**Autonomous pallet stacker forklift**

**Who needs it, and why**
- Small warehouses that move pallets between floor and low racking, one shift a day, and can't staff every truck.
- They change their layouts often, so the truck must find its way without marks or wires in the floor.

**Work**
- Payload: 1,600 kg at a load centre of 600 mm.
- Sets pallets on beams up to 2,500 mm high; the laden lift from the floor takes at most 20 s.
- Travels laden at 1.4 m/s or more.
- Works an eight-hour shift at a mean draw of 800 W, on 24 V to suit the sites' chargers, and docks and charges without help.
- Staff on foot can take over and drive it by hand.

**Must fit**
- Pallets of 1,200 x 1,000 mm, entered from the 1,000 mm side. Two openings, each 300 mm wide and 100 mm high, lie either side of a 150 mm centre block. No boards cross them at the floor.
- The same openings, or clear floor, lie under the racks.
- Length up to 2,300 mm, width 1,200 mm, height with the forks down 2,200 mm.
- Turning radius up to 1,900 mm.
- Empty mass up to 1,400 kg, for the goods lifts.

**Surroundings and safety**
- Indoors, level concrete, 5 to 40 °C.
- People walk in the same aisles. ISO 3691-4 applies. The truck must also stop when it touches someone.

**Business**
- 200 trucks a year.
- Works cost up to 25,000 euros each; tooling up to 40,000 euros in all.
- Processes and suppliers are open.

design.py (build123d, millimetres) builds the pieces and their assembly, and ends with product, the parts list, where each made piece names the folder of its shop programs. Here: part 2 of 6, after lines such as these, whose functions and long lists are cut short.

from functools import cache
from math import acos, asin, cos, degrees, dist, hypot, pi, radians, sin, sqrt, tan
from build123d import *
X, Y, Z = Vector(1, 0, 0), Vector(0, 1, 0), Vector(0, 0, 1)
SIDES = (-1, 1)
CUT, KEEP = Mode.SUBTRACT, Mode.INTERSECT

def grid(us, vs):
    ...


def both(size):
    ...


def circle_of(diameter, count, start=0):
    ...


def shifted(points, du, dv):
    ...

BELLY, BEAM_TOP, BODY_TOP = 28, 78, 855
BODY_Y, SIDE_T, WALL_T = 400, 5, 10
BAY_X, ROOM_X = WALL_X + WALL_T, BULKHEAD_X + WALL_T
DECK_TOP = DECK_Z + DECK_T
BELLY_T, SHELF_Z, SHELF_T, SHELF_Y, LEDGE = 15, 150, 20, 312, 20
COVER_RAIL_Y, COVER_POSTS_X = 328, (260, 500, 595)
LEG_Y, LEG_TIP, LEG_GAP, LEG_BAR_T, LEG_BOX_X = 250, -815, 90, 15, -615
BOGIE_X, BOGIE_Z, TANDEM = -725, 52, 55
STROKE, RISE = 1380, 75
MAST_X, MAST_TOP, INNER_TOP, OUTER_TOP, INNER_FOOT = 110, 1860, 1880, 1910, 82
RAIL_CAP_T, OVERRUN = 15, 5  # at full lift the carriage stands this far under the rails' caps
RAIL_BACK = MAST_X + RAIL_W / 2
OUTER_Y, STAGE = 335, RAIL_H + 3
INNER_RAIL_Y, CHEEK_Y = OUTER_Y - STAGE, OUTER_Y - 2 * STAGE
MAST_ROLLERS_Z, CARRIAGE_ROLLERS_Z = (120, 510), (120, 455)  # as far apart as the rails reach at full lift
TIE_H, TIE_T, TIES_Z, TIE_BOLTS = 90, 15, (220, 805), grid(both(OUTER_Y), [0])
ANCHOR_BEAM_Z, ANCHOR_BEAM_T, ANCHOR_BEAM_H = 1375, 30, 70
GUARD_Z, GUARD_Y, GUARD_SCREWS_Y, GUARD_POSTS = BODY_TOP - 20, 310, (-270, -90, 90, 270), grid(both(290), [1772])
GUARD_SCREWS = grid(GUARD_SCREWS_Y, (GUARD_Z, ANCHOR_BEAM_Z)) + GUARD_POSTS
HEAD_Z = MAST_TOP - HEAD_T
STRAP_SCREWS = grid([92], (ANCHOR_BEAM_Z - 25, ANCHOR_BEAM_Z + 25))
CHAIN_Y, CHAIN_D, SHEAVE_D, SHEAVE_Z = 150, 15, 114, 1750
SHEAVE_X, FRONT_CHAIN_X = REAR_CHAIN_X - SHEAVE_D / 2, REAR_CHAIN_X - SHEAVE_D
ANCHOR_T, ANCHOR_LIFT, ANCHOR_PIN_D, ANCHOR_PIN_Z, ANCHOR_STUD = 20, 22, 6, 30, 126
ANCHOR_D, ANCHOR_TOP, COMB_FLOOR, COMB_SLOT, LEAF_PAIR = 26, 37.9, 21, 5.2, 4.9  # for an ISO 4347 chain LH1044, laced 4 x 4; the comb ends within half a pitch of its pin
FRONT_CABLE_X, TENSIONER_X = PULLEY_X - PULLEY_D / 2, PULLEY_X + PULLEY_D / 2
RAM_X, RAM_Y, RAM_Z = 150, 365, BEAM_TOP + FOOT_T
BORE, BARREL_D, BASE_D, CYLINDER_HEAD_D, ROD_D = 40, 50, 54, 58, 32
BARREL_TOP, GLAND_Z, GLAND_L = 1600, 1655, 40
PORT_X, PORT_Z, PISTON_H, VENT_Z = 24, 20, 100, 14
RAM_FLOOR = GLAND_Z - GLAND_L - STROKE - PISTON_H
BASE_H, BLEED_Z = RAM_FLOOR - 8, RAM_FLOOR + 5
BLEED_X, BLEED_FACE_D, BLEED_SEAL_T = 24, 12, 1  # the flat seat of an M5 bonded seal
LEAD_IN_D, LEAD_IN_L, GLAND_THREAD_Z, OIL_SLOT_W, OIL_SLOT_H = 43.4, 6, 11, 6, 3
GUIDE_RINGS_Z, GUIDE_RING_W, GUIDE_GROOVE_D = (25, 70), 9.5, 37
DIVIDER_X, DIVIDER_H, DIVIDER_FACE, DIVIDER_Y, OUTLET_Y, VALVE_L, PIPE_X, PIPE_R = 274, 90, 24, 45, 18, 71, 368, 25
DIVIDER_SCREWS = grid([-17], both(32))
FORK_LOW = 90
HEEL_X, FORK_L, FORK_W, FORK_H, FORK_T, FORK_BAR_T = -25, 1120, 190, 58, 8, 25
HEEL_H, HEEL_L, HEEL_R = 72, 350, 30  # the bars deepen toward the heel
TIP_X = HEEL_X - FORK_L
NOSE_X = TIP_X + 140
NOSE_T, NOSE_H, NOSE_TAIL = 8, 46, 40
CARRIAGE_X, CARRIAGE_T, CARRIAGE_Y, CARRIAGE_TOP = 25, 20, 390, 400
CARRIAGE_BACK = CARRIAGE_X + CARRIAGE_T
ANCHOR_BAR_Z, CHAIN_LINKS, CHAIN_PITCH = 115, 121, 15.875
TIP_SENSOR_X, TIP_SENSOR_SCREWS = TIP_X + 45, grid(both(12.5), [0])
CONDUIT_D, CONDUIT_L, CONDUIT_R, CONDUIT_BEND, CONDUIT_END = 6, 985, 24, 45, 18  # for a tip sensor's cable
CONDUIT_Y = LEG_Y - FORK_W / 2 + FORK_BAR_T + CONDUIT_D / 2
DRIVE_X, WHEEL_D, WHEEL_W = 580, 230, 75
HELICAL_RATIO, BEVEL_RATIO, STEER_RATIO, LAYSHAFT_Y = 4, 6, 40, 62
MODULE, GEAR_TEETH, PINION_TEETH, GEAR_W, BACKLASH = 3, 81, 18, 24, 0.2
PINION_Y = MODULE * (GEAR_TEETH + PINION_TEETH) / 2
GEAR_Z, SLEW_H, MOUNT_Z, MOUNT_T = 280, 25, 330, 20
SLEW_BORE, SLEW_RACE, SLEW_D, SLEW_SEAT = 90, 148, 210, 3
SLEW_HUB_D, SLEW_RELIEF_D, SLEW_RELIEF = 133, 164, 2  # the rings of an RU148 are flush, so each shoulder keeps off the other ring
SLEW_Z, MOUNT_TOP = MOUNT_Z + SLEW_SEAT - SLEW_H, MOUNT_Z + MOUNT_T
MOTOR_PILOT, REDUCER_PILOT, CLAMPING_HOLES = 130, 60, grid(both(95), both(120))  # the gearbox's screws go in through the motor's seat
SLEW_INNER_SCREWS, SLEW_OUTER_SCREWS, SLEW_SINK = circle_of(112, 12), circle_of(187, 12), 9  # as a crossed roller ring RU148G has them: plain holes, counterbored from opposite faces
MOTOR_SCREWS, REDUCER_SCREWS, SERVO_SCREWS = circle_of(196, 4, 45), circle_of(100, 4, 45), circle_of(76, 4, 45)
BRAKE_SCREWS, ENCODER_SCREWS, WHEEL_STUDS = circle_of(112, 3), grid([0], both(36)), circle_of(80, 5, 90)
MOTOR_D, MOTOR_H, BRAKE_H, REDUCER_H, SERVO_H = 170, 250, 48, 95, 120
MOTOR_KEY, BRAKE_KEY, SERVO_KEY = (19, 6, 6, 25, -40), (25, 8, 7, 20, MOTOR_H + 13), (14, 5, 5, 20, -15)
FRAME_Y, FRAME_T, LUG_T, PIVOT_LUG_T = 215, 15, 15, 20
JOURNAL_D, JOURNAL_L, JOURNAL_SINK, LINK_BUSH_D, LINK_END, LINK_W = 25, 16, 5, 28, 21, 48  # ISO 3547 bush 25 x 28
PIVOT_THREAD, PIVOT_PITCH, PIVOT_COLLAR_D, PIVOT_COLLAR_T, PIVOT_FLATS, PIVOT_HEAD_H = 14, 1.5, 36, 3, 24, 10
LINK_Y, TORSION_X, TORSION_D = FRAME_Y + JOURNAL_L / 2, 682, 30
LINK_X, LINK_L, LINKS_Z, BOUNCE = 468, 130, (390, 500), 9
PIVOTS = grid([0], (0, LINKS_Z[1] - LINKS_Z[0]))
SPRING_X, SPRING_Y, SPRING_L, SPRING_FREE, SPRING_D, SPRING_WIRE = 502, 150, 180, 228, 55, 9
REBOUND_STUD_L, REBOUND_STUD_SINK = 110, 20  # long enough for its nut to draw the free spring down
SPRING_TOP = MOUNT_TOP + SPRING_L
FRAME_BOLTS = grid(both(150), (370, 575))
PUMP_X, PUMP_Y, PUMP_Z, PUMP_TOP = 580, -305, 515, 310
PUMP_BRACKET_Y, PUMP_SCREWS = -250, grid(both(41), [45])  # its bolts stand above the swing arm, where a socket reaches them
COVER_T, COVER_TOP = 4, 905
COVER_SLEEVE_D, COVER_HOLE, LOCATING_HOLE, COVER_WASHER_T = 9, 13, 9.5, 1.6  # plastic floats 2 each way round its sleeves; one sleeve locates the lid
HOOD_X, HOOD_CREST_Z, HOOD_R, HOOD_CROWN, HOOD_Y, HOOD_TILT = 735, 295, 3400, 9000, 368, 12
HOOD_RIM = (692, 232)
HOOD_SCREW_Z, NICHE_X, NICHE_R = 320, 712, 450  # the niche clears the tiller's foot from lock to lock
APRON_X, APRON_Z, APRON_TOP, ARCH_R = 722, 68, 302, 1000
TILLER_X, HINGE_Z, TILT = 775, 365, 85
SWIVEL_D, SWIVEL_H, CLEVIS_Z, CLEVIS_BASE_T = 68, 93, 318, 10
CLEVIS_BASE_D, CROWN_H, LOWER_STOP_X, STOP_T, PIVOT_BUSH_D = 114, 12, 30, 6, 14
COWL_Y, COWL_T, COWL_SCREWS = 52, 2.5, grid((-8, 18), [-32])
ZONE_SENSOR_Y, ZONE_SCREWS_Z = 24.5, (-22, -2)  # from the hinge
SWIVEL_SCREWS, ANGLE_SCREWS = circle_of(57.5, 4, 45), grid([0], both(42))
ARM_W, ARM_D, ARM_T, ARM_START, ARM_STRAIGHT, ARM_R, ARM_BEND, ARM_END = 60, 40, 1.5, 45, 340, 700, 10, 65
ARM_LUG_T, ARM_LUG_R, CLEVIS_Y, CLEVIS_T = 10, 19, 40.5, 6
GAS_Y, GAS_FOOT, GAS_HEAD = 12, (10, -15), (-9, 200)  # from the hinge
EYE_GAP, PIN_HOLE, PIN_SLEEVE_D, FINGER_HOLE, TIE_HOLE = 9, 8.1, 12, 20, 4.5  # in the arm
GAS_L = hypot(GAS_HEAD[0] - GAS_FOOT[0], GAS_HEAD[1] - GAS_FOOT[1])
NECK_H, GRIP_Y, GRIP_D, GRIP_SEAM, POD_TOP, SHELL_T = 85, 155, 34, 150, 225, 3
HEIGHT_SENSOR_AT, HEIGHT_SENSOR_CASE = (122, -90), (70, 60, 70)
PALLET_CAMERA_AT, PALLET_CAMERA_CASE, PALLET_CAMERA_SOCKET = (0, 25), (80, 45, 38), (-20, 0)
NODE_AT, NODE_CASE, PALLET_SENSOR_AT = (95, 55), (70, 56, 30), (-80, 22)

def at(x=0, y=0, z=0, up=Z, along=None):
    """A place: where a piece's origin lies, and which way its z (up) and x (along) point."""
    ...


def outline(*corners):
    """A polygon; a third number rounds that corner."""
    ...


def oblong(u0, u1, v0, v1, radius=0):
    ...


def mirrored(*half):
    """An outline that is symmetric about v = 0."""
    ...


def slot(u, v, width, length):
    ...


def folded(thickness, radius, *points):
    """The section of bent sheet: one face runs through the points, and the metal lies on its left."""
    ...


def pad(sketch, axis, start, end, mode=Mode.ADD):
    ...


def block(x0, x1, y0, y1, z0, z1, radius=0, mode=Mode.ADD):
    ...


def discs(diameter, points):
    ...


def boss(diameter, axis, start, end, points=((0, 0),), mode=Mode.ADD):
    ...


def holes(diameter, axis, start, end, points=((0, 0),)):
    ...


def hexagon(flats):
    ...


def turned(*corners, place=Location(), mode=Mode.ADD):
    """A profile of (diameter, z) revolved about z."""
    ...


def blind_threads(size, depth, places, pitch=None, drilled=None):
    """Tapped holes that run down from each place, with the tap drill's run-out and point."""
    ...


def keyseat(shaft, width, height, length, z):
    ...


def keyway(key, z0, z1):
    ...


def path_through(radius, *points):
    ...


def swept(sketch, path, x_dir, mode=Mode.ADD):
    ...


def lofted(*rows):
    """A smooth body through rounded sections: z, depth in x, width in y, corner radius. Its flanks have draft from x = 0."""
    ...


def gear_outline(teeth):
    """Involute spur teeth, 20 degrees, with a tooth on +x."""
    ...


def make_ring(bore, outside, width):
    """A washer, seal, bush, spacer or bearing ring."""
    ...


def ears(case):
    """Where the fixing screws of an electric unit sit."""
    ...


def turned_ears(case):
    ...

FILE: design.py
def make_chain_end():
    """The last links of a leaf chain; origin on the anchor's pin."""
    with BuildPart() as links:
        inner, outer = ((-1.5, -0.5), (0.5, 1.5)), ((-2, -1.5), (-0.5, 0.5), (1.5, 2))
        for k, leaves in enumerate((inner, outer, inner)):
            for start, end in leaves:
                pad(slot(0, (k + 0.5) * CHAIN_PITCH, CHAIN_D, CHAIN_PITCH + CHAIN_D), Y, start * LEAF_PAIR, end * LEAF_PAIR)
            boss(6, Y, -11.5, 11.5, [(0, (k + 1) * CHAIN_PITCH)])
        holes(ANCHOR_PIN_D, Y, -10, 10)
    return links.part


def make_chain_pin():
    """Origin under the head; ISO 4347 pin size, DIN 6799 groove."""
    with BuildPart() as pin:
        d, grip = ANCHOR_PIN_D - 0.04, ANCHOR_D + 0.2
        turned((0, -2), (9, -2), (9, 0), (d, 0), (d, grip), (4, grip), (4, grip + 0.75), (d, grip + 0.75), (d, grip + 2.8), (0, grip + 2.8))
    return pin.part


def make_mast_guard():
    """Covers ties, chains and sheaves, and ends 30 under the lowered head plate."""
    with BuildPart() as guard:
        block(-GUARD_Y, GUARD_Y, -18, HEAD_Z - 30 - GUARD_Z, 0, COVER_T, 10)
        holes(COVER_HOLE, Z, 0, COVER_T, shifted(GUARD_SCREWS, 0, -GUARD_Z))
    return guard.part


def make_guard_post():
    with BuildPart() as post:
        boss(20, Z, RAIL_BACK - BAY_X, 0)
        blind_threads(6, 12, [at()])
    return post.part


# ---------------------------------------------------------------- hydraulics


def make_cylinder_base():
    with BuildPart() as base:
        turned((0, -12), (17.6, -12), (19.6, -11), (19.6, 0), (BASE_D, 0), (BASE_D, BASE_H), (BORE - 0.4, BASE_H), (BORE - 0.4, RAM_FLOOR - 1), (BORE - 2.4, RAM_FLOOR),
               (14, RAM_FLOOR), (14, PORT_Z), (0, PORT_Z - 4.2))
        holes(26, X, PORT_X, 30, [(0, PORT_Z)])
        blind_threads(16, 14, [at(PORT_X, 0, PORT_Z, up=X)], pitch=1.5, drilled=PORT_X)  # ISO 9974 port, M16 x 1.5, with its spot face
    return base.part


def make_cylinder_barrel():
    """Honed tube; the spot-faced bleed hole lies under the piston seal's lowest place."""
    with BuildPart() as barrel:
        top = BARREL_TOP - BASE_H
        turned((BORE, 0), (BARREL_D, 0), (BARREL_D, top), (BORE + 1, top), (BORE, top - 0.5))
        holes(BLEED_FACE_D, X, -BARREL_D, -BLEED_X, [(0, BLEED_Z - BASE_H)])
        holes(5, X, -BARREL_D, 0, [(0, BLEED_Z - BASE_H)])
    return barrel.part


def make_bleed_screw():
    with BuildPart() as bleeder:
        boss(5, Z, -4.8, 10)
        boss(10, Z, 0, 1.5)
        pad(hexagon(8), Z, 0, 5)
    return bleeder.part


def make_cylinder_head():
    """Welded on the barrel's end; M45 x 1.5 inside, over an ISO 5597 lead-in for the seal. The air above the piston leaves under the gland."""
    with BuildPart() as head:
        top = GLAND_Z - BARREL_TOP
        turned((BARREL_D + 0.3, -10), (CYLINDER_HEAD_D - 2, -10), (CYLINDER_HEAD_D, -9), (CYLINDER_HEAD_D, top), (45, top), (45, GLAND_THREAD_Z),
               (LEAD_IN_D, GLAND_THREAD_Z), (LEAD_IN_D, LEAD_IN_L), (BORE, 1), (BORE, 0), (BARREL_D + 0.3, 0))
        holes(5, X, 0, CYLINDER_HEAD_D, [(0, VENT_Z)])
    return head.part


def make_breather():
    with BuildPart() as breather:
        boss(5, Z, -5, 5)
        pad(hexagon(8), Z, 0, 3)
        holes(2.5, Z, -5, 3)
    return breather.part


def make_gland():
    """Guides the rod, and carries its seal and wiper; origin under the flange."""
    with BuildPart() as gland:
        guide = ROD_D + 0.1
        turned((guide, -GLAND_L), (43, -GLAND_L), (45, 1 - GLAND_L), (45, -3), (42.6, -3), (42.6, 0), (CYLINDER_HEAD_D, 0), (CYLINDER_HEAD_D, 13), (CYLINDER_HEAD_D - 2, 14), (40, 14), (40, 9), (guide, 9),
               (guide, 6), (38, 6), (38, 1), (guide, 1))
        for u, v in circle_of(49, 2, 90):  # for a pin spanner
            turned((0, 14), (4, 14), (4, 9), (0, 7.8), place=at(u, v), mode=CUT)
    return gland.part


def make_piston():
    """Runs on two guide rings; the slot lets oil under its whole face while it rests on the base."""
    with BuildPart() as piston:
        d, width = BORE - 0.4, GUIDE_RING_W + 0.2
        grooves = [corner for z in GUIDE_RINGS_Z for corner in ((d, z), (GUIDE_GROOVE_D, z), (GUIDE_GROOVE_D, z + width), (d, z + width))]
        turned((0, 0), (27, 0), (30, 3), (30, 7.4), (28.6, 7.4), (28.6, 9), (30, 9), (30, 18), (d, 18), *grooves, (d, PISTON_H - 0.5), (d - 1, PISTON_H), (13, PISTON_H), (13, PISTON_H + 4),
               (16, PISTON_H + 4), (16, PISTON_H + 23.5), (13, PISTON_H + 25), (0, PISTON_H + 25))
        block(-BORE / 2, BORE / 2, -OIL_SLOT_W / 2, OIL_SLOT_W / 2, 0, OIL_SLOT_H, mode=CUT)
    return piston.part


ROD_L = HEAD_Z - RAM_Z - RAM_FLOOR - PISTON_H


def make_piston_rod():
    with BuildPart() as rod:
        boss(ROD_D, Z, 0, ROD_L)
        blind_threads(16, 30, [at(up=-Z)])
        blind_threads(12, 24, [at(z=ROD_L)])
    return rod.part


def make_cylinder_strap():
    """Wraps the barrel and is screwed to the rail's back; origin on the cylinder's axis."""
    with BuildPart() as strap:
        r, web, half = BARREL_D / 2, OUTER_Y - RAM_Y, TIE_H / 2
        revolve(Plane.XZ * oblong(r, r + 3, -half, half), Axis.Z, 180)
        pad(folded(3, 3, (-75, web), (-r, web), (-r, 0)), Z, -half, half)
        holes(9, Y, web, web + 3, shifted(STRAP_SCREWS, -RAM_X, -ANCHOR_BEAM_Z))
    return strap.part


@cache
def make_union(length):
    """A straight M16 x 1.5 fitting for 10 mm pipe; the long one holds a hose-burst valve."""
    with BuildPart() as union:
        boss(16, Z, -12, length)
        pad(hexagon(22), Z, 0, length - 22)
        pad(hexagon(19), Z, length - 16, length)
        holes(7, Z, -12, length)
        holes(10, Z, length - 12, length)
    return union.part


def make_hose_adapter():
    with BuildPart() as adapter:
        boss(16, Z, -12, UNION_L)
        pad(hexagon(22), Z, 0, 10)
        holes(6, Z, -12, UNION_L)
    return adapter.part


UNION_L = 32
PIPE_LEGS = (PIPE_X - (RAM_X + PORT_X + VALVE_L - 12), RAM_Y - OUTLET_Y, PIPE_X - (DIVIDER_X + DIVIDER_FACE + UNION_L - 12))


def make_divider():
    """Origin on its underside, below the gallery. The hose enters on the near side, across from the pressure switch; the pipes leave toward the back."""
    with BuildPart() as divider:
        port = RAM_Z + PORT_Z - BELLY - BELLY_T
        block(DIVIDER_FACE - 50, DIVIDER_FACE, -DIVIDER_Y, DIVIDER_Y, 0, DIVIDER_H)
        blind_threads(16, 14, [at(DIVIDER_FACE, y, port, up=X) for y in both(OUTLET_Y)], pitch=1.5, drilled=DIVIDER_FACE - 1)  # ISO 9974 ports
        blind_threads(16, 14, [at(0, DIVIDER_Y * side, port, up=Y * side) for side in SIDES], pitch=1.5, drilled=DIVIDER_Y)
        holes(9, Z, 0, DIVIDER_H, DIVIDER_SCREWS)
    return divider.part


def make_pressure_switch():
    with BuildPart() as switch:
        turned((0, -12), (16, -12), (16, 0), (20, 0), (20, 34), (10, 34), (10, 40), (0, 40))
        pad(hexagon(22), Z, 0, 10)
    return switch.part


def make_pipe():
    """From the burst valve to the divider; origin in the valve."""
    with BuildPart() as pipe:
        run, reach, back = PIPE_LEGS
        path = path_through(PIPE_R, (0, 0, 0), (run, 0, 0), (run, reach, 0), (run - back, reach, 0))
        swept(discs(10, [(0, 0)]), path, Y)
        swept(discs(7, [(0, 0)]), path, Y, CUT)
    return pipe.part


def make_pump_block():
    """Gear pump, check, relief and lowering valves; origin on its underside."""
    with BuildPart() as body:
        half = PUMP_BRACKET_Y - PUMP_Y
        block(-60, 60, -half, half, 0, 70, 4)
        boss(36, X, 60, 105, [(15, 38)])
        boss(20, X, 60, 85, [(-28, 38)])
        boss(22, X, -85, -60, [(-35, 35)])
        turned((0, 0), (90, 0), (90, -12), (94, -12), (90, -15), (0, -15))
        block(-30, 30, -28, 28, -85, -15, 12)
        turned((0, -85), (16, -85), (16, -215), (60, -215), (60, -238), (0, -238))
        holes(6, Z, 55, 70, PUMP_MOTOR_SCREWS)
        holes(10, Y, half - 18, half, PUMP_SCREWS)
    return body.part


def make_oil_tank():
    with BuildPart() as tank:
        block(-110, 102, -55, 55, -250, 0, 20)
        block(-107, 99, -52, 52, -247, -12, 17, CUT)
        holes(90, Z, -12, 0)
        boss(30, Z, 0, 18, [(-85, 25)])
    return tank.part


PUMP_MOTOR_SCREWS = grid(both(50), both(45))
PUMP_MOTOR_STUDS = {"M+": (-22, 22), "M-": (22, 22)}


def make_pump_motor():
    with BuildPart() as motor:
        turned((0, 70), (110, 70), (110, 85), (114, 85), (114, PUMP_TOP - 40), (108, PUMP_TOP - 40), (108, PUMP_TOP - 10, 8), (0, PUMP_TOP - 10))
        block(-58, 58, -54, 54, 70, 80, 8)
        holes(6.6, Z, 70, 80, PUMP_MOTOR_SCREWS)
        boss(18, Z, PUMP_TOP - 10, PUMP_TOP, PUMP_MOTOR_STUDS.values())
        holes(8, Z, PUMP_TOP - 18, PUMP_TOP, PUMP_MOTOR_STUDS.values())
    return motor.part


# ---------------------------------------------------------------- carriage and forks


def make_carriage_plate():
    with BuildPart() as plate:
        pad(outline((-CARRIAGE_Y, -HEEL_H, 10), (CARRIAGE_Y, -HEEL_H, 10), (CARRIAGE_Y, CARRIAGE_TOP, 50), (-CARRIAGE_Y, CARRIAGE_TOP, 50)), X, 0, CARRIAGE_T)
        gap = FORK_W / 2 - FORK_BAR_T
        for side in SIDES:  # the legs pass under the lowered forks, and the conduits rise behind them
            pad(oblong(LEG_Y * side - gap, LEG_Y * side + gap, -HEEL_H, -FORK_T), X, 0, CARRIAGE_T, CUT)
            pad(slot((CONDUIT_Y + CONDUIT_D / 2) * side, -FORK_T, 2 * CONDUIT_D, 36), X, 0, CARRIAGE_T, CUT)
        pad(oblong(-175, 175, 235, 335, 25), X, 0, CARRIAGE_T, CUT)
        holes(20, X, 0, CARRIAGE_T, shifted([PALLET_CAMERA_SOCKET], *PALLET_CAMERA_AT))
        holes(12, X, 0, CARRIAGE_T, [PALLET_SENSOR_AT])
        holes(5, X, 0, CARRIAGE_T, shifted(ears(PALLET_CAMERA_CASE), *PALLET_CAMERA_AT) + shifted(turned_ears(NODE_CASE), *NODE_AT))
    return plate.part


def make_carriage_cheek():
    """Its shoulder meets the rail's cap. Origin on the line of the rollers."""
    with BuildPart() as cheek:
        front, shoulder = CARRIAGE_BACK - MAST_X, INNER_TOP - OVERRUN - STROKE - FORK_LOW
        pad(outline((front, -FORK_T), (32, -FORK_T, 10), (32, shoulder, 4), (-14, shoulder, 8), (front + 40, 490, 10), (front, 490, 10)), Y, -CARRIAGE_T / 2, CARRIAGE_T / 2)
        holes(25, Y, -CARRIAGE_T, CARRIAGE_T, [(0, z - FORK_LOW) for z in CARRIAGE_ROLLERS_Z])
    return cheek.part


def make_anchor_bar():
    with BuildPart() as bar:
        half = CHEEK_Y - CARRIAGE_T
        block(CARRIAGE_BACK - MAST_X, 25, -half, half, 0, ANCHOR_T)
        holes(17, Z, 0, ANCHOR_T, grid([FRONT_CHAIN_X - MAST_X], both(CHAIN_Y)))
        holes(12, Z, 0, ANCHOR_T, [(FRONT_CABLE_X - MAST_X, 0)])
        holes(5, Z, 0, ANCHOR_T, shifted([HEIGHT_SENSOR_AT], -MAST_X, 0))
    return bar.part


def make_fork_bar():
    """One flank of a fork, with the shank that is welded to the carriage plate; origin at the heel."""
    with BuildPart() as bar:
        back, nose = CARRIAGE_X - HEEL_X, NOSE_X + NOSE_TAIL - HEEL_X
        pad(outline((nose, -FORK_T), (nose, -51), (nose + 80, -FORK_H), (-HEEL_L - 50, -FORK_H), (-150, -HEEL_H), (back, -HEEL_H), (back, 235), (0, 215, 15), (0, 0, HEEL_R),
                    (-HEEL_L, 0), (-HEEL_L, -FORK_T)), Y, -FORK_BAR_T / 2, FORK_BAR_T / 2)
    return bar.part


def make_fork_deck():
    """Lies on the bars, and toward the heel between them, so that its welds run through to the carriage plate. Origin at the heel."""
    with BuildPart() as deck:
        half, gap, wheels = FORK_W / 2, FORK_W / 2 - FORK_BAR_T, BOGIE_X - HEEL_X
        pad(mirrored((-FORK_L, 42, 35), (NOSE_X - HEEL_X, half, 60), (-HEEL_L, half), (-HEEL_L, gap), (CARRIAGE_X - HEEL_X, gap)), Z, -FORK_T, 0)
        block(wheels - 82, wheels + 82, -42, 42, -FORK_T, 0, 10, CUT)
        block(wheels + 104, wheels + 130, -42, 42, -FORK_T, 0, 8, CUT)
        holes(4, Z, -FORK_T, 0, shifted(TIP_SENSOR_SCREWS, TIP_SENSOR_X - HEEL_X, 0))
    return deck.part


def make_fork_nose():
    """The webs of the fork's tip, round its sensor. Their tails are welded through to the bars' ends, and carry the tip's moment into them. Origin at the tip."""
    with BuildPart() as nose:
        knee, half = NOSE_X - TIP_X, FORK_W / 2 - 4
        pad(folded(NOSE_T, 12, (knee + NOSE_TAIL, half), (knee, half), (4, 38), (4, -38), (knee, -half), (knee + NOSE_TAIL, -half)), Z, -NOSE_H, -FORK_T)
        holes(16, X, 0, 4 + NOSE_T, [(0, -24)])
    return nose.part


def make_tip_sensor():
    with BuildPart() as sensor:
        block(-20, 20, -10, 10, -26, 0, 2)
        boss(14, X, -30, -20, [(0, -16)])
        holes(4.5, Z, -26, 0, TIP_SENSOR_SCREWS)
    return sensor.part


CONDUIT_KNEE = X * CONDUIT_R * tan(radians(CONDUIT_BEND / 2))
CONDUIT_MOUTH = CONDUIT_KNEE + X.rotate(Axis.Y, -CONDUIT_BEND) * (CONDUIT_KNEE.X + CONDUIT_END)


def make_fork_conduit():
    """Lies in the corner between deck and bar; origin where it bends up through the carriage plate."""
    with BuildPart() as conduit:
        path = path_through(CONDUIT_R, X * -CONDUIT_L, CONDUIT_KNEE, CONDUIT_MOUTH)
        swept(discs(CONDUIT_D, [(0, 0)]), path, Y)
        swept(discs(CONDUIT_D - 2, [(0, 0)]), path, Y, CUT)
    return conduit.part


def make_pallet_sensor():
    """Looks through the carriage plate, and tells that a pallet stands at the heels."""
    with BuildPart() as sensor:
        boss(12, Z, -CARRIAGE_T - 10, 16)
        pad(hexagon(17), Z, 0, 4)
    return sensor.part


# ---------------------------------------------------------------- drive unit

FRAME_X = ROOM_X + FRAME_T


def make_drive_frame():
    with BuildPart() as plate:
        pad(oblong(-FRAME_Y - 8, FRAME_Y + 8, 0, 255, 8), X, 0, FRAME_T)
        holes(12, X, 0, FRAME_T, shifted(FRAME_BOLTS, 0, -MOUNT_TOP + 5))
    return plate.part


def pivot_seats():
    """An H7 bore for each pivot's journal, from the +y face, and the thread behind it."""
    half = PIVOT_LUG_T / 2
    holes(JOURNAL_D, Y, half - JOURNAL_SINK, half, PIVOTS)
    holes(PIVOT_THREAD, Y, -half, half, PIVOTS)


@cache
def make_far_frame_lug():
    """Origin on the lower link's pivot."""
    with BuildPart() as lug:
        back, top, upper = FRAME_X - LINK_X, SPRING_TOP - LINKS_Z[0], LINKS_Z[1] - LINKS_Z[0]
        pad(outline((back, -28), (28, -28, 15), (28, upper - 30), (64, top - 10), (64, top), (back, top)), Y, -PIVOT_LUG_T / 2, PIVOT_LUG_T / 2)
        pivot_seats()
    return lug.part


def make_near_frame_lug():
    with BuildPart() as lug:
        mirror(make_far_frame_lug(), Plane.XZ)
    return lug.part


def make_spring_shelf():
    with BuildPart() as shelf:
        block(FRAME_X - SPRING_X, 32, -FRAME_Y, FRAME_Y, 0, LUG_T)
        holes(MOTOR_D + 24, Z, 0, LUG_T, [(DRIVE_X - SPRING_X, 0)])
        holes(16, Z, 0, LUG_T, grid([0], both(SPRING_Y)))
    return shelf.part


def make_drive_plate():
    """Origin on the steering axis, on the underside."""
    with BuildPart() as plate:
        block(-114, 114, -FRAME_Y, FRAME_Y, 0, MOUNT_T, 20)
        holes(SLEW_D + 0.1, Z, 0, SLEW_SEAT)
        holes(SLEW_RELIEF_D, Z, 0, SLEW_SEAT + SLEW_RELIEF)
        holes(MOTOR_PILOT, Z, 0, MOUNT_T)
        holes(REDUCER_PILOT, Z, 0, MOUNT_T, [(0, PINION_Y)])
        holes(8, Z, 0, MOUNT_T, SLEW_OUTER_SCREWS + MOTOR_SCREWS)
        holes(6.6, Z, 0, MOUNT_T, CLAMPING_HOLES)
        holes(6, Z, 0, MOUNT_T, shifted(REDUCER_SCREWS, 0, PINION_Y))
        holes(12, Z, 0, MOUNT_T, grid([SPRING_X - DRIVE_X], both(SPRING_Y)))
    return plate.part


def make_drive_cheek():
    """Origin on the lower link's pivot."""
    with BuildPart() as cheek:
        foot, upper = MOUNT_TOP - LINKS_Z[0], LINKS_Z[1] - LINKS_Z[0]
        pad(outline((-60, foot), (60, foot), (20, upper + 24, 15), (-20, upper + 24, 15)), Y, -PIVOT_LUG_T / 2, PIVOT_LUG_T / 2)
        pivot_seats()
    return cheek.part


def make_link():
    with BuildPart() as link:
        pad(oblong(-LINK_END, LINK_L + LINK_END, -LINK_W / 2, LINK_W / 2, 20), Y, -LUG_T / 2, LUG_T / 2)
        holes(LINK_BUSH_D, Y, -LUG_T, LUG_T, [(0, 0), (LINK_L, 0)])
    return link.part


def make_swing_arm():
    """An upper link; behind the motor the torsion bar joins it to the other, so that the drive can't lean."""
    with BuildPart() as arm:
        pad(oblong(-LINK_END, TORSION_X - LINK_X + LINK_END, -LINK_W / 2, LINK_W / 2, 20), Y, -LUG_T / 2, LUG_T / 2)
        holes(LINK_BUSH_D, Y, -LUG_T, LUG_T, [(0, 0), (LINK_L, 0)])
    return arm.part


PIVOT_SEAT_Z, PIVOT_TIP_Z = -JOURNAL_L - JOURNAL_SINK, -JOURNAL_L - PIVOT_LUG_T


def make_link_pivot_screw():
    """Its journal runs on into the lug's bore, which takes the link's force; the thread only clamps it, tightened to 120 N m with thread lock. Origin under the head."""
    with BuildPart() as screw:
        journal, root, seat, tip = JOURNAL_D - 0.01, PIVOT_THREAD - 2.2, PIVOT_SEAT_Z, PIVOT_TIP_Z
        turned((0, tip), (root, tip), (PIVOT_THREAD, tip + 1.1), (PIVOT_THREAD, seat - 2.5), (root, seat - 2.5), (root, seat), (journal - 0.6, seat), (journal, seat + 0.3), (journal, 0),
               (PIVOT_COLLAR_D, 0), (PIVOT_COLLAR_D, PIVOT_COLLAR_T), (0, PIVOT_COLLAR_T))
        pad(hexagon(PIVOT_FLATS), Z, PIVOT_COLLAR_T, PIVOT_HEAD_H)
    return screw.part


def make_torsion_bar():
    with BuildPart() as bar:
        boss(TORSION_D, Y, LUG_T / 2 - LINK_Y, LINK_Y - LUG_T / 2)
    return bar.part


SPRING_POST_H = SPRING_L - BOUNCE


def make_spring_post():
    """Guides a spring; its top is the bump stop, and the nut on its stud the rebound stop. It is screwed in with thread lock."""
    with BuildPart() as post:
        turned((0, -18), (10, -18), (12, -17), (12, -3.5), (9.5, -3.5), (9.5, 0), (34, 0), (34, SPRING_POST_H - 2), (30, SPRING_POST_H), (0, SPRING_POST_H))
        blind_threads(10, REBOUND_STUD_SINK + 3, [at(z=SPRING_POST_H)])
        holes(8, X, -20, 20, [(0, 100)])  # for a tommy bar
    return post.part


def make_rebound_stud():
    with BuildPart() as stud:
        turned((0, 0), (8.8, 0), (10, 0.6), (10, REBOUND_STUD_L - 0.6), (8.8, REBOUND_STUD_L), (0, REBOUND_STUD_L))
    return stud.part


def make_drive_spring():
    with BuildPart() as spring:
        boss(SPRING_D, Z, 0, SPRING_L)
        holes(SPRING_D - 2 * SPRING_WIRE, Z, 0, SPRING_L)
    return spring.part


def make_slewing_outer_ring():
    with BuildPart() as ring:
        add(make_ring(SLEW_RACE, SLEW_D, SLEW_H))
        holes(9, Z, 0, SLEW_H, SLEW_OUTER_SCREWS)
        holes(14, Z, 0, SLEW_SINK, SLEW_OUTER_SCREWS)
    return ring.part


def make_slewing_inner_ring():
    with BuildPart() as ring:
        add(make_ring(SLEW_BORE, SLEW_RACE - 0.1, SLEW_H))
        holes(9, Z, 0, SLEW_H, SLEW_INNER_SCREWS)
        holes(14, Z, SLEW_H - SLEW_SINK, SLEW_H, SLEW_INNER_SCREWS)
    return ring.part


def make_steering_gear():
    with BuildPart() as gear:
        seat = SLEW_Z - GEAR_Z
        pad(gear_outline(GEAR_TEETH), Z, 0, GEAR_W)
        turned((0, GEAR_W), (SLEW_HUB_D, GEAR_W), (SLEW_HUB_D, seat), (SLEW_BORE - 0.04, seat), (SLEW_BORE - 0.04, seat + 7), (SLEW_BORE - 2, seat + 8), (0, seat + 8))
        holes(56, Z, 0, seat + 8)
        holes(60, Z, 0, 10)
        holes(9, Z, 0, seat, SLEW_INNER_SCREWS)
    return gear.part


PINION_W, PINION_BORE, KEY_W, KEY_TOP = 28, 20, 6, 12.8  # DIN 6885 keyway


def make_steering_pinion():
    with BuildPart() as pinion:
        pad(gear_outline(PINION_TEETH), Z, 0, PINION_W)
        holes(PINION_BORE, Z, 0, PINION_W)
        block(0, KEY_TOP, -KEY_W / 2, KEY_W / 2, 0, PINION_W, mode=CUT)
    return pinion.part


PINION_Z = GEAR_Z - 2


def make_steering_reducer():
    """Origin on the mounting face."""
    with BuildPart() as case:
        block(-43, 43, -43, 43, 0, 10, 6)
        turned((0, -MOUNT_T), (REDUCER_PILOT - 0.04, -MOUNT_T), (REDUCER_PILOT - 0.04, 0), (80, 0), (80, REDUCER_H - 15), (86, REDUCER_H - 15), (86, REDUCER_H), (0, REDUCER_H))
        turned((0, -MOUNT_T), (25.1, -MOUNT_T), (25.1, 10), (60, 10), (60, 60), (26.1, 60), (26.1, REDUCER_H), (0, REDUCER_H), mode=CUT)
        holes(6.6, Z, 0, 10, REDUCER_SCREWS)
        holes(5, Z, REDUCER_H - 12, REDUCER_H, SERVO_SCREWS)
    return case.part


def make_reducer_output():
    with BuildPart() as shaft:
        end = PINION_Z - MOUNT_TOP
        turned((0, end + 0.5), (PINION_BORE - 0.02, end + 0.5), (PINION_BORE - 0.02, end + PINION_W), (25, end + PINION_W), (25, 10.1), (58, 10.1), (58, 40), (0, 40))
        block(0, KEY_TOP - 0.3, 0.02 - KEY_W / 2, KEY_W / 2 - 0.02, end + 3, end + PINION_W - 3)
        holes(6, Z, end, end + 18)
    return shaft.part


def make_reducer_input():
    with BuildPart() as sun:
        turned((0, 40.5), (40, 40.5), (40, 59.9), (26, 59.9), (26, REDUCER_H - 3), (14, REDUCER_H - 3), (14, REDUCER_H - 28), (0, REDUCER_H - 28))
        keyway(SERVO_KEY, REDUCER_H - 28, REDUCER_H)
    return sun.part


SERVO_SOCKETS = {"motor": (14, 0), "encoder": (-14, 0), "safe angle": (-6, 20)}


def make_steering_motor():
    with BuildPart() as stator:
        block(-33, 33, -33, 33, 0, 8, 5)
        boss(62, Z, 8, SERVO_H)
        turned((0, 0), (14.1, 0), (14.1, 15), (34, 15), (34, 85), (0, 85), mode=CUT)
        holes(5.5, Z, 0, 8, SERVO_SCREWS)
        boss(14, Z, SERVO_H, SERVO_H + 8, SERVO_SOCKETS.values())
    return stator.part


def make_steering_rotor():
    with BuildPart() as rotor:
        turned((0, -27), (13, -27), (13.98, -26.5), (13.98, 15.1), (33, 15.1), (33, 84.9), (0, 84.9))
        keyseat(*SERVO_KEY)
    return rotor.part


GEARBOX_H = GEAR_Z - WHEEL_D / 2


def make_gearbox_housing():
    """Origin on the wheel's centre. The helical stage lies over the wheel, the bevel stage beside it."""
    with BuildPart() as housing:
        roof = WHEEL_D / 2 + 7
        boss(150, Z, roof, GEARBOX_H)
        block(-55, 55, 0, 122, roof, GEARBOX_H - 12, 30)
        pad(outline((-66, -70, 60), (66, -70, 60), (50, roof + 10), (-50, roof + 10)), Y, 46, 112)
        boss(104, Y, 112, 122)
        boss(59.96, Z, GEARBOX_H, GEARBOX_H + 8)
        turned((0, roof + 6), (34, roof + 6), (34, GEARBOX_H - 10), (30.1, GEARBOX_H - 10), (30.1, GEARBOX_H + 8), (0, GEARBOX_H + 8), mode=CUT)
        turned((0, 36), (23, 36), (23, 60), (20.1, 60), (20.1, roof + 6), (101, roof + 6), (101, roof + 21), (0, roof + 21), place=at(y=LAYSHAFT_Y), mode=CUT)
        turned((0, 46), (45.1, 46), (45.1, 72), (110, 72), (110, 100), (0, 100), place=at(up=Y), mode=CUT)
        holes(8, Z, GEARBOX_H - 20, GEARBOX_H, SLEW_INNER_SCREWS)
    return housing.part


def make_gearbox_input():
    with BuildPart() as pinion:
        roof, top = WHEEL_D / 2 + 7, GEARBOX_H + 45
        turned((0, roof + 6.1), (24, roof + 6.1), (24, roof + 22), (33, roof + 22), (33, GEARBOX_H - 10.1), (30, GEARBOX_H - 10.1), (30, top), (20, top), (19, top - 0.5),
               (19, top - 33), (0, top - 33))
        keyway(MOTOR_KEY, top - 33, top)
    return pinion.part


def make_gearbox_layshaft():
    """Helical wheel above, bevel pinion below."""
    with BuildPart() as shaft:
        roof = WHEEL_D / 2 + 7
        turned((0, 36.1), (16, 36.1), (20, 56), (20, roof + 6.1), (99, roof + 6.1), (99, roof + 20.9), (0, roof + 20.9))
    return shaft.part


def make_gearbox_output():
    """Crown wheel, shaft and wheel hub with its five studs, along z."""
    with BuildPart() as hub:
        turned((0, -4), (44.95, -4), (44.95, 10), (110, 10), (110, 26), (45, 26), (45, 72.1), (108, 72.1), (108, 99.9), (0, 99.9))
        boss(12, Z, -18, 10, WHEEL_STUDS)
    return hub.part


def make_drive_wheel():
    with BuildPart() as wheel:
        half = WHEEL_W / 2
        turned((45, -2), (150, -2), (160, -half), (WHEEL_D, -half, 8), (WHEEL_D, half, 8), (160, half), (150, 10), (45, 10))
        holes(13, Z, -2, 10, WHEEL_STUDS)
    return wheel.part


MOTOR_STUDS = {"U": (-30, -104), "V": (0, -104), "W": (30, -104)}


def make_traction_stator():
    """Origin on the mounting face."""
    with BuildPart() as stator:
        turned((0, -8), (MOTOR_PILOT - 0.04, -8), (MOTOR_PILOT - 0.04, 0), (MOTOR_D, 0), (MOTOR_D, 35), (MOTOR_D - 8, 35), (MOTOR_D - 8, MOTOR_H - 35),
               (MOTOR_D, MOTOR_H - 35), (MOTOR_D, MOTOR_H, 6), (0, MOTOR_H))
        with PolarLocations(92, 4, 45):
            Box(34, 26, 12, align=(Align.CENTER, Align.CENTER, Align.MIN))
        holes(9, Z, 0, 12, MOTOR_SCREWS)
        block(-42, 42, -116, -70, MOTOR_H - 34, MOTOR_H - 8, 5)
        boss(16, Z, MOTOR_H - 8, MOTOR_H, MOTOR_STUDS.values())
        holes(8, Z, MOTOR_H - 18, MOTOR_H, MOTOR_STUDS.values())
        turned((0, -8), (25.1, -8), (25.1, 45), (96, 45), (96, 205), (25.1, 205), (25.1, MOTOR_H), (0, MOTOR_H), mode=CUT)
        holes(6, Z, MOTOR_H - 15, MOTOR_H, BRAKE_SCREWS)
    return stator.part


def make_traction_rotor():
    with BuildPart() as rotor:
        end, top = GEAR_Z + 14 - MOUNT_TOP, MOTOR_H + BRAKE_H + 20
        turned((0, end), (17, end), (18.98, end + 1), (18.98, end + 32), (25, end + 32), (25, 45.1), (95, 45.1), (95, 204.9), (24.98, 204.9), (24.98, MOTOR_H + 30), (12, MOTOR_H + 30), (12, top), (0, top))
        keyseat(*MOTOR_KEY)
        keyseat(*BRAKE_KEY)
    return rotor.part

def make_brake():
    with BuildPart() as brake:
        turned((42, 0), (127, 0), (127, 8), (120, 8), (120, 16), (127, 16), (127, BRAKE_H, 3), (42, BRAKE_H), (42, 16), (98, 16), (98, 8), (42, 8))
        holes(6.6, Z, 0, BRAKE_H, BRAKE_SCREWS)
        holes(4, Z, BRAKE_H - 10, BRAKE_H, ENCODER_SCREWS)
    return brake.part


def make_brake_disc():
    with BuildPart() as disc:
        turned((25, 2), (40, 2), (40, 8.1), (96, 8.1), (96, 15.9), (40, 15.9), (40, 24), (25, 24))
        keyway(BRAKE_KEY, 2, 24)
    return disc.part


def make_traction_encoder():
    with BuildPart() as encoder:
        turned((12.1, 0), (58, 0), (58, 28, 3), (0, 28), (0, 22), (12.1, 22))
        block(-7, 7, -43, 43, 0, 3, 3)
        holes(12.1, Z, 0, 3)
        holes(4.5, Z, 0, 3, ENCODER_SCREWS)
    return encoder.part


# ---------------------------------------------------------------- tiller


def make_swivel_housing():
    with BuildPart() as housing:
        top, seat = SWIVEL_H, 46.99  # for 6005 bearings
        turned((48, 0), (SWIVEL_D, 0), (SWIVEL_D, top + CROWN_H), (48, top + CROWN_H), (48, top), (seat, top - 0.5), (seat, top - 12), (42, top - 12), (42, 12), (seat, 12), (seat, 0.5))
        pad(outline((0, 0), (-40, -40), (40, -40), (40, 40), (-40, 40)), Z, top, top + CROWN_H, CUT)  # a quarter of the crown stays, as the swivel's stop
        blind_threads(5, 12, [at(u, v, up=-Z) for u, v in SWIVEL_SCREWS])
    return housing.part


def make_spindle():
    """Origin at the lower bearing's underside; the tiller's cable runs down the bore."""
    with BuildPart() as spindle:
        top = CLEVIS_Z - DECK_TOP
        turned((14, -44), (16, -45), (23, -45), (24.99, -44), (24.99, -1.3), (23.9, -1.3), (23.9, 0), (25.01, 0), (25.01, SWIVEL_H), (31, SWIVEL_H), (31, SWIVEL_H + 2), (38, SWIVEL_H + 2),
               (38, top - CLEVIS_BASE_T), (33.6, top - CLEVIS_BASE_T), (33.6, top), (16, top), (14, top - 1))
    return spindle.part


def make_clevis_base():
    with BuildPart() as base:
        half = CLEVIS_Y + CLEVIS_T + 2
        boss(CLEVIS_BASE_D, Z, -CLEVIS_BASE_T, 0)
        block(-half, LOWER_STOP_X + STOP_T + 4, -half, half, -CLEVIS_BASE_T, 0, mode=KEEP)
        holes(34, Z, -CLEVIS_BASE_T, 0)
    return base.part


def make_swivel_dog():
    """A quarter ring under the clevis; it meets the housing's crown at 90 degrees each way."""
    with BuildPart() as dog:
        add(make_ring(39, SWIVEL_D, CLEVIS_BASE_T))
        pad(outline((0, 0), (40, -40), (40, 40)), Z, 0, CLEVIS_BASE_T, KEEP)
    return dog.part


CLEVIS_DROP = CLEVIS_Z - HINGE_Z


def make_clevis_cheek():
    """Origin on the hinge."""
    with BuildPart() as cheek:
        front, back = -ARM_D / 2 - STOP_T, LOWER_STOP_X
        pad(outline((front, CLEVIS_DROP), (back, CLEVIS_DROP), (back, 36, 12), (-14, 60, 6), (front, 60)), Y, -CLEVIS_T / 2, CLEVIS_T / 2)
        holes(PIVOT_BUSH_D, Y, -CLEVIS_T, CLEVIS_T)
        holes(4, Y, -CLEVIS_T, CLEVIS_T, COWL_SCREWS)
    return cheek.part


def cowl_form(inset):
    with BuildPart() as form:
        pad(outline((-60, -90), (50 - inset, -90), (50 - inset, -25, 90 - inset), (37 - inset, 43 - inset, 24 - inset), (-13, 68 - inset, 20 - inset), (-60, 68 - inset)), Y, inset - COWL_Y, COWL_Y - inset)
        fillet([edge for face in form.faces().filter_by(Axis.Y) for edge in face.edges()], 10 - inset)
    return form.part


def make_tiller_cowl():
    """Covers the clevis and its stops, and is open where the arm swings. Origin on the hinge."""
    with BuildPart() as cowl:
        cheek = CLEVIS_Y + CLEVIS_T
        add(cowl_form(0))
        block(-20, 60, -COWL_Y, COWL_Y, CLEVIS_DROP - 12, 80, mode=KEEP)
        add(cowl_form(COWL_T), mode=CUT)
        pad(oblong(-CLEVIS_Y - 1, CLEVIS_Y + 1, -24, 90, 6), X, -30, 60, CUT)
        for start, end in ((-COWL_Y, -cheek), (cheek, COWL_Y)):
            boss(11, Y, start, end, COWL_SCREWS)
        holes(4.5, Y, -COWL_Y, COWL_Y, COWL_SCREWS)
        holes(21, Y, -COWL_Y, COWL_Y)
    return cowl.part


def make_upper_stop():
    with BuildPart() as stop:
        block(-STOP_T, 0, -CLEVIS_Y, CLEVIS_Y, CLEVIS_DROP, 60)
    return stop.part


def make_lower_stop():
    """The arm's lugs come down on its two horns; its tongues carry the drive zone sensors."""
    with BuildPart() as stop:
        top = (LOWER_STOP_X * cos(radians(TILT)) - ARM_LUG_R) / sin(radians(TILT))
        block(0, STOP_T, -CLEVIS_Y - CLEVIS_T / 2, CLEVIS_Y + CLEVIS_T / 2, CLEVIS_DROP, top)
        block(0, STOP_T, -ZONE_SENSOR_Y - 4, ZONE_SENSOR_Y + 4, top, ZONE_SCREWS_Z[1] + 6)
        pad(oblong(6 - ZONE_SENSOR_Y, ZONE_SENSOR_Y - 6, top - 10, 20, 2), X, 0, STOP_T, CUT)
        holes(3.4, X, 0, STOP_T, grid(both(ZONE_SENSOR_Y), ZONE_SCREWS_Z))
    return stop.part


def make_zone_sensor():
    """One for each channel of the safety controller. An arm lug covers its upper end from 14 to 76 degrees; higher or lower, the truck brakes in manual mode."""
    with BuildPart() as sensor:
        block(-8, 0, -4, 4, -28, 31, 0.5)
        holes(3, X, -8, 0, grid([0], ZONE_SCREWS_Z))
    return sensor.part


def make_spring_lug():
    """Origin on the gas spring's lower eye."""
    with BuildPart() as lug:
        pad(outline((-22, CLEVIS_DROP - GAS_FOOT[1]), (9, CLEVIS_DROP - GAS_FOOT[1]), (9, 10, 8), (-11, 10, 8)), Y, 0, 8)
        holes(8, Y, 0, 8)
    return lug.part


def clip_end(z, way):
    """The end of an 8 mm pin with its DIN 6799 groove, from z outward."""
    return [(7.97, z), (6, z), (6, z + 0.75 * way), (7.97, z + 0.75 * way), (7.97, z + 2.5 * way), (7, z + 3 * way), (0, z + 3 * way)]


def make_spring_stud():
    with BuildPart() as stud:
        turned((0, -8), (7, -8), (8.03, -7.5), (8.03, -0.5), (7.97, 0), *clip_end(8.7, 1))
    return stud.part


def make_spring_pin():
    with BuildPart() as pin:
        turned((0, -2), (11, -2), (12, -1.5), (12, 0), (7.97, 0), *clip_end(ARM_W + 0.2, 1))
    return pin.part


def make_gas_spring_rod():
    with BuildPart() as rod:
        boss(15, Y, -4, 4)
        boss(7.9, Z, 5, 130)
        holes(8.05, Y, -4, 4)
    return rod.part


def make_gas_spring_tube():
    with BuildPart() as tube:
        turned((8, 100), (18, 100), (18, GAS_L - 14), (7, GAS_L - 12), (7, GAS_L - 5), (0, GAS_L - 5), (0, 165), (8, 165))
        boss(15, Y, -4, 4, [(0, GAS_L)])
        holes(8.05, Y, -4, 4, [(0, GAS_L)])
    return tube.part


ARM_LEAN = Vector(-sin(radians(ARM_BEND)), 0, cos(radians(ARM_BEND)))
ARM_BACK = Y.cross(ARM_LEAN)
ARM_KNEE = Z * (ARM_START + ARM_STRAIGHT + ARM_R * tan(radians(ARM_BEND / 2)))
ARM_TIP = ARM_KNEE + ARM_LEAN * (ARM_R * tan(radians(ARM_BEND / 2)) + ARM_END)
ARM_SPIGOT, NECK_SCREWS, POD_SCREWS = 122, grid(both(14), [58]), grid(both(14), [108])  # the tube goes on inside the head
# Inside the front wall, a finger's length from each mouth, a tie holds the loom; it passes two holes, and is closed from outside
ARM_TIES = [at(ARM_T - ARM_D / 2, -10, ARM_START + 25, X, Z), at(*ARM_TIP, up=ARM_LEAN) * at(ARM_T - ARM_D / 2, 0, ARM_SPIGOT - 47, X, Z)]
ARM_FRONT_HOLES = [(FINGER_HOLE, at(-ARM_D / 2, GAS_Y, GAS_HEAD[1], X)), *((TIE_HOLE, place * Pos(0, v, -ARM_T)) for place in ARM_TIES for v in both(5))]


def make_tiller_arm():
    """Through the hole in its front wall a finger leads the gas spring's eye between the sleeves. Origin on the hinge."""
    with BuildPart() as arm:
        path = path_through(ARM_R, Z * ARM_START, ARM_KNEE, ARM_TIP + ARM_LEAN * ARM_SPIGOT)
        for inset, mode in ((0, Mode.ADD), (ARM_T, CUT)):
            swept(oblong(inset - ARM_D / 2, ARM_D / 2 - inset, inset - ARM_W / 2, ARM_W / 2 - inset, 6 - inset), path, X, mode)
        holes(PIN_SLEEVE_D + 0.2, Y, -ARM_W, ARM_W, [GAS_HEAD])
        for d, place in ARM_FRONT_HOLES:
            with Locations(place):
                Cylinder(d / 2, 4 * ARM_T, mode=CUT)
        with Locations(*[at(*ARM_TIP, up=ARM_LEAN) * at(0, y, z, up=X) for y, z in NECK_SCREWS + POD_SCREWS]):
            Cylinder(1.9, 2 * ARM_D, mode=CUT)
    return arm.part


def pin_sleeve(length):
    """Welded through a side wall of the arm; with its fellow it bears the spring pin, and holds the eye between them."""
    return make_ring(PIN_HOLE, PIN_SLEEVE_D, length)


def make_long_pin_sleeve():
    return pin_sleeve((ARM_W - EYE_GAP) / 2 + GAS_Y)


def make_short_pin_sleeve():
    return pin_sleeve((ARM_W - EYE_GAP) / 2 - GAS_Y)


def make_arm_plug():
    with BuildPart() as plug:
        d, barb, length = FINGER_HOLE, 0.4, 4
        turned((0, 0), (d - 2, 0), (d - 2, -length), (d - 0.6, -length), (d + 2 * barb, -ARM_T), (d, -ARM_T), (d, 0), (d + 3, 0), (d + 1, 1.2), (0, 1.2))
    return plug.part


def make_arm_lug():
    with BuildPart() as lug:
        r = ARM_LUG_R
        pad(outline((-r, 0), (r, 0), (r, 40), (11, 95, 6), (-11, 95, 6), (-r, 40)), Y, -ARM_LUG_T / 2, ARM_LUG_T / 2)
        boss(2 * r, Y, -ARM_LUG_T / 2, ARM_LUG_T / 2)
        holes(10, Y, -ARM_LUG_T, ARM_LUG_T)
    return lug.part


MODULE_X, MODULE_Z, MODULE_SCREWS = 28, 150, grid(both(14), [185])
NECK_SECTIONS = ((0, 47, 70, 9), (30, 52, 80, 14), (60, 60, 112, 22), (NECK_H, 66, 130, 26))
POD_SECTIONS = (NECK_SECTIONS[-1], (125, 72, 102, 22), (175, 78, 90, 16), (POD_TOP, 76, 88, 16))
HORN_PATH, GRIP_PATH = ((20, 38), (GRIP_Y, 117), (GRIP_Y, GRIP_SEAM)), ((30, 202), (GRIP_Y, 202), (GRIP_Y, GRIP_SEAM))
HORN_SCREW, GRIP_SCREW = (110, 91), (100, 202)


def handle_form(sections, path, inset):
    """A pod with a round bar to each side, less inset all round."""
    with BuildPart() as form:
        lofted(*[(z, depth - 2 * inset, width - 2 * inset, radius - inset) for z, depth, width, radius in sections])
        for side in SIDES:
            swept(discs(GRIP_D - 2 * inset, [(0, 0)]), path_through(42, *[(0, y * side, z) for y, z in path]), -X)
    return form.part


def handle_shell(sections, path, seats, grip_screw):
    """One of two like halves that part on x = 0, and the room in it. Seats are (x, y, z) of the screw bosses' feet."""
    y, z = grip_screw
    seats, pilot = [at(*seat, up=X) for seat in (*seats, (0, y, z))], at(0, -y, z, up=X)
    with BuildPart() as room:
        add(handle_form(sections, path, SHELL_T))
        for place, d in (*((seat, 15) for seat in seats), (pilot, 9.5)):
            turned((0, 0), (d, 0), (d + 1, 20), (0, 20), place=place, mode=CUT)
    with BuildPart() as shell:
        add(handle_form(sections, path, 0))
        split(bisect_by=Plane.YZ)
        add(room.part, mode=CUT)
        for seat in seats:
            turned((0, 0), (5.5, 0), (5.5, SHELL_T), (10, SHELL_T), (11, 20), (0, 20), place=seat, mode=CUT)
        turned((0, 0), (4, 0), (3.6, 13), (0, 13), place=pilot, mode=CUT)
    return shell.part, room.part


@cache
def neck_shell():
    return handle_shell(NECK_SECTIONS, HORN_PATH, [(ARM_D / 2, *screw) for screw in NECK_SCREWS], HORN_SCREW)


@cache
def head_shell():
    return handle_shell(POD_SECTIONS, GRIP_PATH, [*((ARM_D / 2, *screw) for screw in POD_SCREWS), *((MODULE_X, *screw) for screw in MODULE_SCREWS)], GRIP_SCREW)


def make_tiller_neck():
    return neck_shell()[0]


def make_tiller_head():
    return head_shell()[0]


def make_tiller_switches():
    """The switch module, with its lift, lower and horn keys."""
    with BuildPart() as module:
        block(-MODULE_X, MODULE_X, -35, 35, MODULE_Z, POD_TOP, 8.5)
        pad(outline((-38, POD_TOP), (38, POD_TOP), (38, POD_TOP + 24), (-22, POD_TOP + 24, 6), (-38, POD_TOP + 14, 4)), Y, -40, 40)
        boss(9, X, -41, -38, grid((-30, -16, 0, 16, 30), [POD_TOP + 6]))
        holes(5, X, -MODULE_X, MODULE_X, MODULE_SCREWS)
    return module.part


def make_belly_switch():
    with BuildPart() as switch:
        pad(outline((-10, 0), (40, 0), (40, 14, 10), (0, 14, 10)), Y, -36, 36)
    return switch.part


def make_thumbwheel():
    with BuildPart() as wheel:
        pad(outline((-26, 0, 5), (0, -15, 12), (26, 0, 5), (0, 19, 12)), Y, -13, 13)
    return wheel.part


def make_tiller_sensor():
    """Hollow-shaft angle sensor; origin on the deck's underside, z downward."""
    with BuildPart() as sensor:
        boss(56, Z, 8, 28)
        block(-7, 7, -49, 49, 8, 11, 3)
        boss(10, Z, 0, 8, ANGLE_SCREWS)
        holes(25.1, Z, 0, 28)
        holes(4.5, Z, 0, 11, ANGLE_SCREWS)
    return sensor.part


# ---------------------------------------------------------------- covers

HOOD_PULL = Vector(cos(radians(HOOD_TILT)), 0, sin(radians(HOOD_TILT)))
HOOD_PLACE = at(HOOD_RIM[0], 0, HOOD_RIM[1], up=HOOD_PULL, along=Y)
HOOD_ARCH = 67  # height of the arch over the apron, along the rim
HOOD_TRIM = 40  # formed beyond the rim, and trimmed off
DRAFT = 4


def hood_profile(inset):
    back = lambda z: (HOOD_X - HOOD_R + sqrt((HOOD_R - inset) ** 2 - (z - HOOD_CREST_Z) ** 2), z)
    low, top = 150, COVER_TOP - inset
    with BuildSketch() as sketch:
        with BuildLine():
            ThreePointArc(back(low), back(HOOD_CREST_Z), back(top))
            Polyline(back(top), (450, top), (450, low), back(low))
        make_face()
        fillet(sketch.vertices().sort_by_distance((*back(top), 0))[0], 45 - inset)
    return sketch.sketch


@cache
def hood_form(inset):
    """The hood as a full body, less inset all round. Its rim lies on z = 0, and y runs up along it."""
    to_hood = HOOD_PLACE.inverse()
    crown = Axis((HOOD_X - HOOD_CROWN, 0, 0), Z)
    with BuildPart() as form:
        revolve(to_hood * (Plane.XZ * hood_profile(inset)).rotate(crown, -4), crown.located(to_hood), 8)
        half, lean = HOOD_Y - inset, tan(radians(DRAFT))
        pad(outline((-half - HOOD_TRIM * lean, -HOOD_TRIM), (half + HOOD_TRIM * lean, -HOOD_TRIM), (half - 200 * lean, 200), (200 * lean - half, 200)), Y, -30, 800, KEEP)
        flanks = [face for face in form.faces() if abs(face.normal_at().X) > 0.9]
        fillet([e for face in flanks for e in face.edges() if e.center().Z > 1 - HOOD_TRIM and e.center().Y > -29], 20 - inset)
        with Locations(to_hood * Pos(NICHE_X + NICHE_R, 0, 500)):
            Cylinder(NICHE_R + inset, 900, mode=CUT)
    return form.part


def on_hood(y):
    rise = HOOD_SCREW_Z - HOOD_CREST_Z
    run = sqrt(HOOD_R ** 2 - rise ** 2)
    return Pos(HOOD_X - HOOD_CROWN, 0) * Rot(Z=degrees(asin(y / HOOD_CROWN))) * at(HOOD_CROWN - HOOD_R + run, 0, HOOD_SCREW_Z, up=(run, 0, rise))


HOOD_SCREWS = [*(on_hood(y) for y in both(220)), *(at(COVER_POSTS_X[2], y, COVER_TOP) for y in both(COVER_RAIL_Y))]
LID_SCREWS = [at(x, y, COVER_TOP) for x, y in grid(COVER_POSTS_X[:2], both(COVER_RAIL_Y))]


def make_hood():
    with BuildPart() as hood:
        add(hood_form(0))
        block(-BODY_Y, BODY_Y, 0, 800, 0, 200, mode=KEEP)
        add(hood_form(COVER_T), mode=CUT)
        holes(2 * ARCH_R, Z, 0, 200, [(0, HOOD_ARCH - ARCH_R)])
        with Locations(*[HOOD_PLACE.inverse() * screw for screw in HOOD_SCREWS]):
            Cylinder(COVER_HOLE / 2, 20, mode=CUT)
    return hood.part


APRON_PLACE = at(APRON_X, 0, APRON_Z, up=X, along=Y)
APRON_SLOT = SWIVEL_D + 6
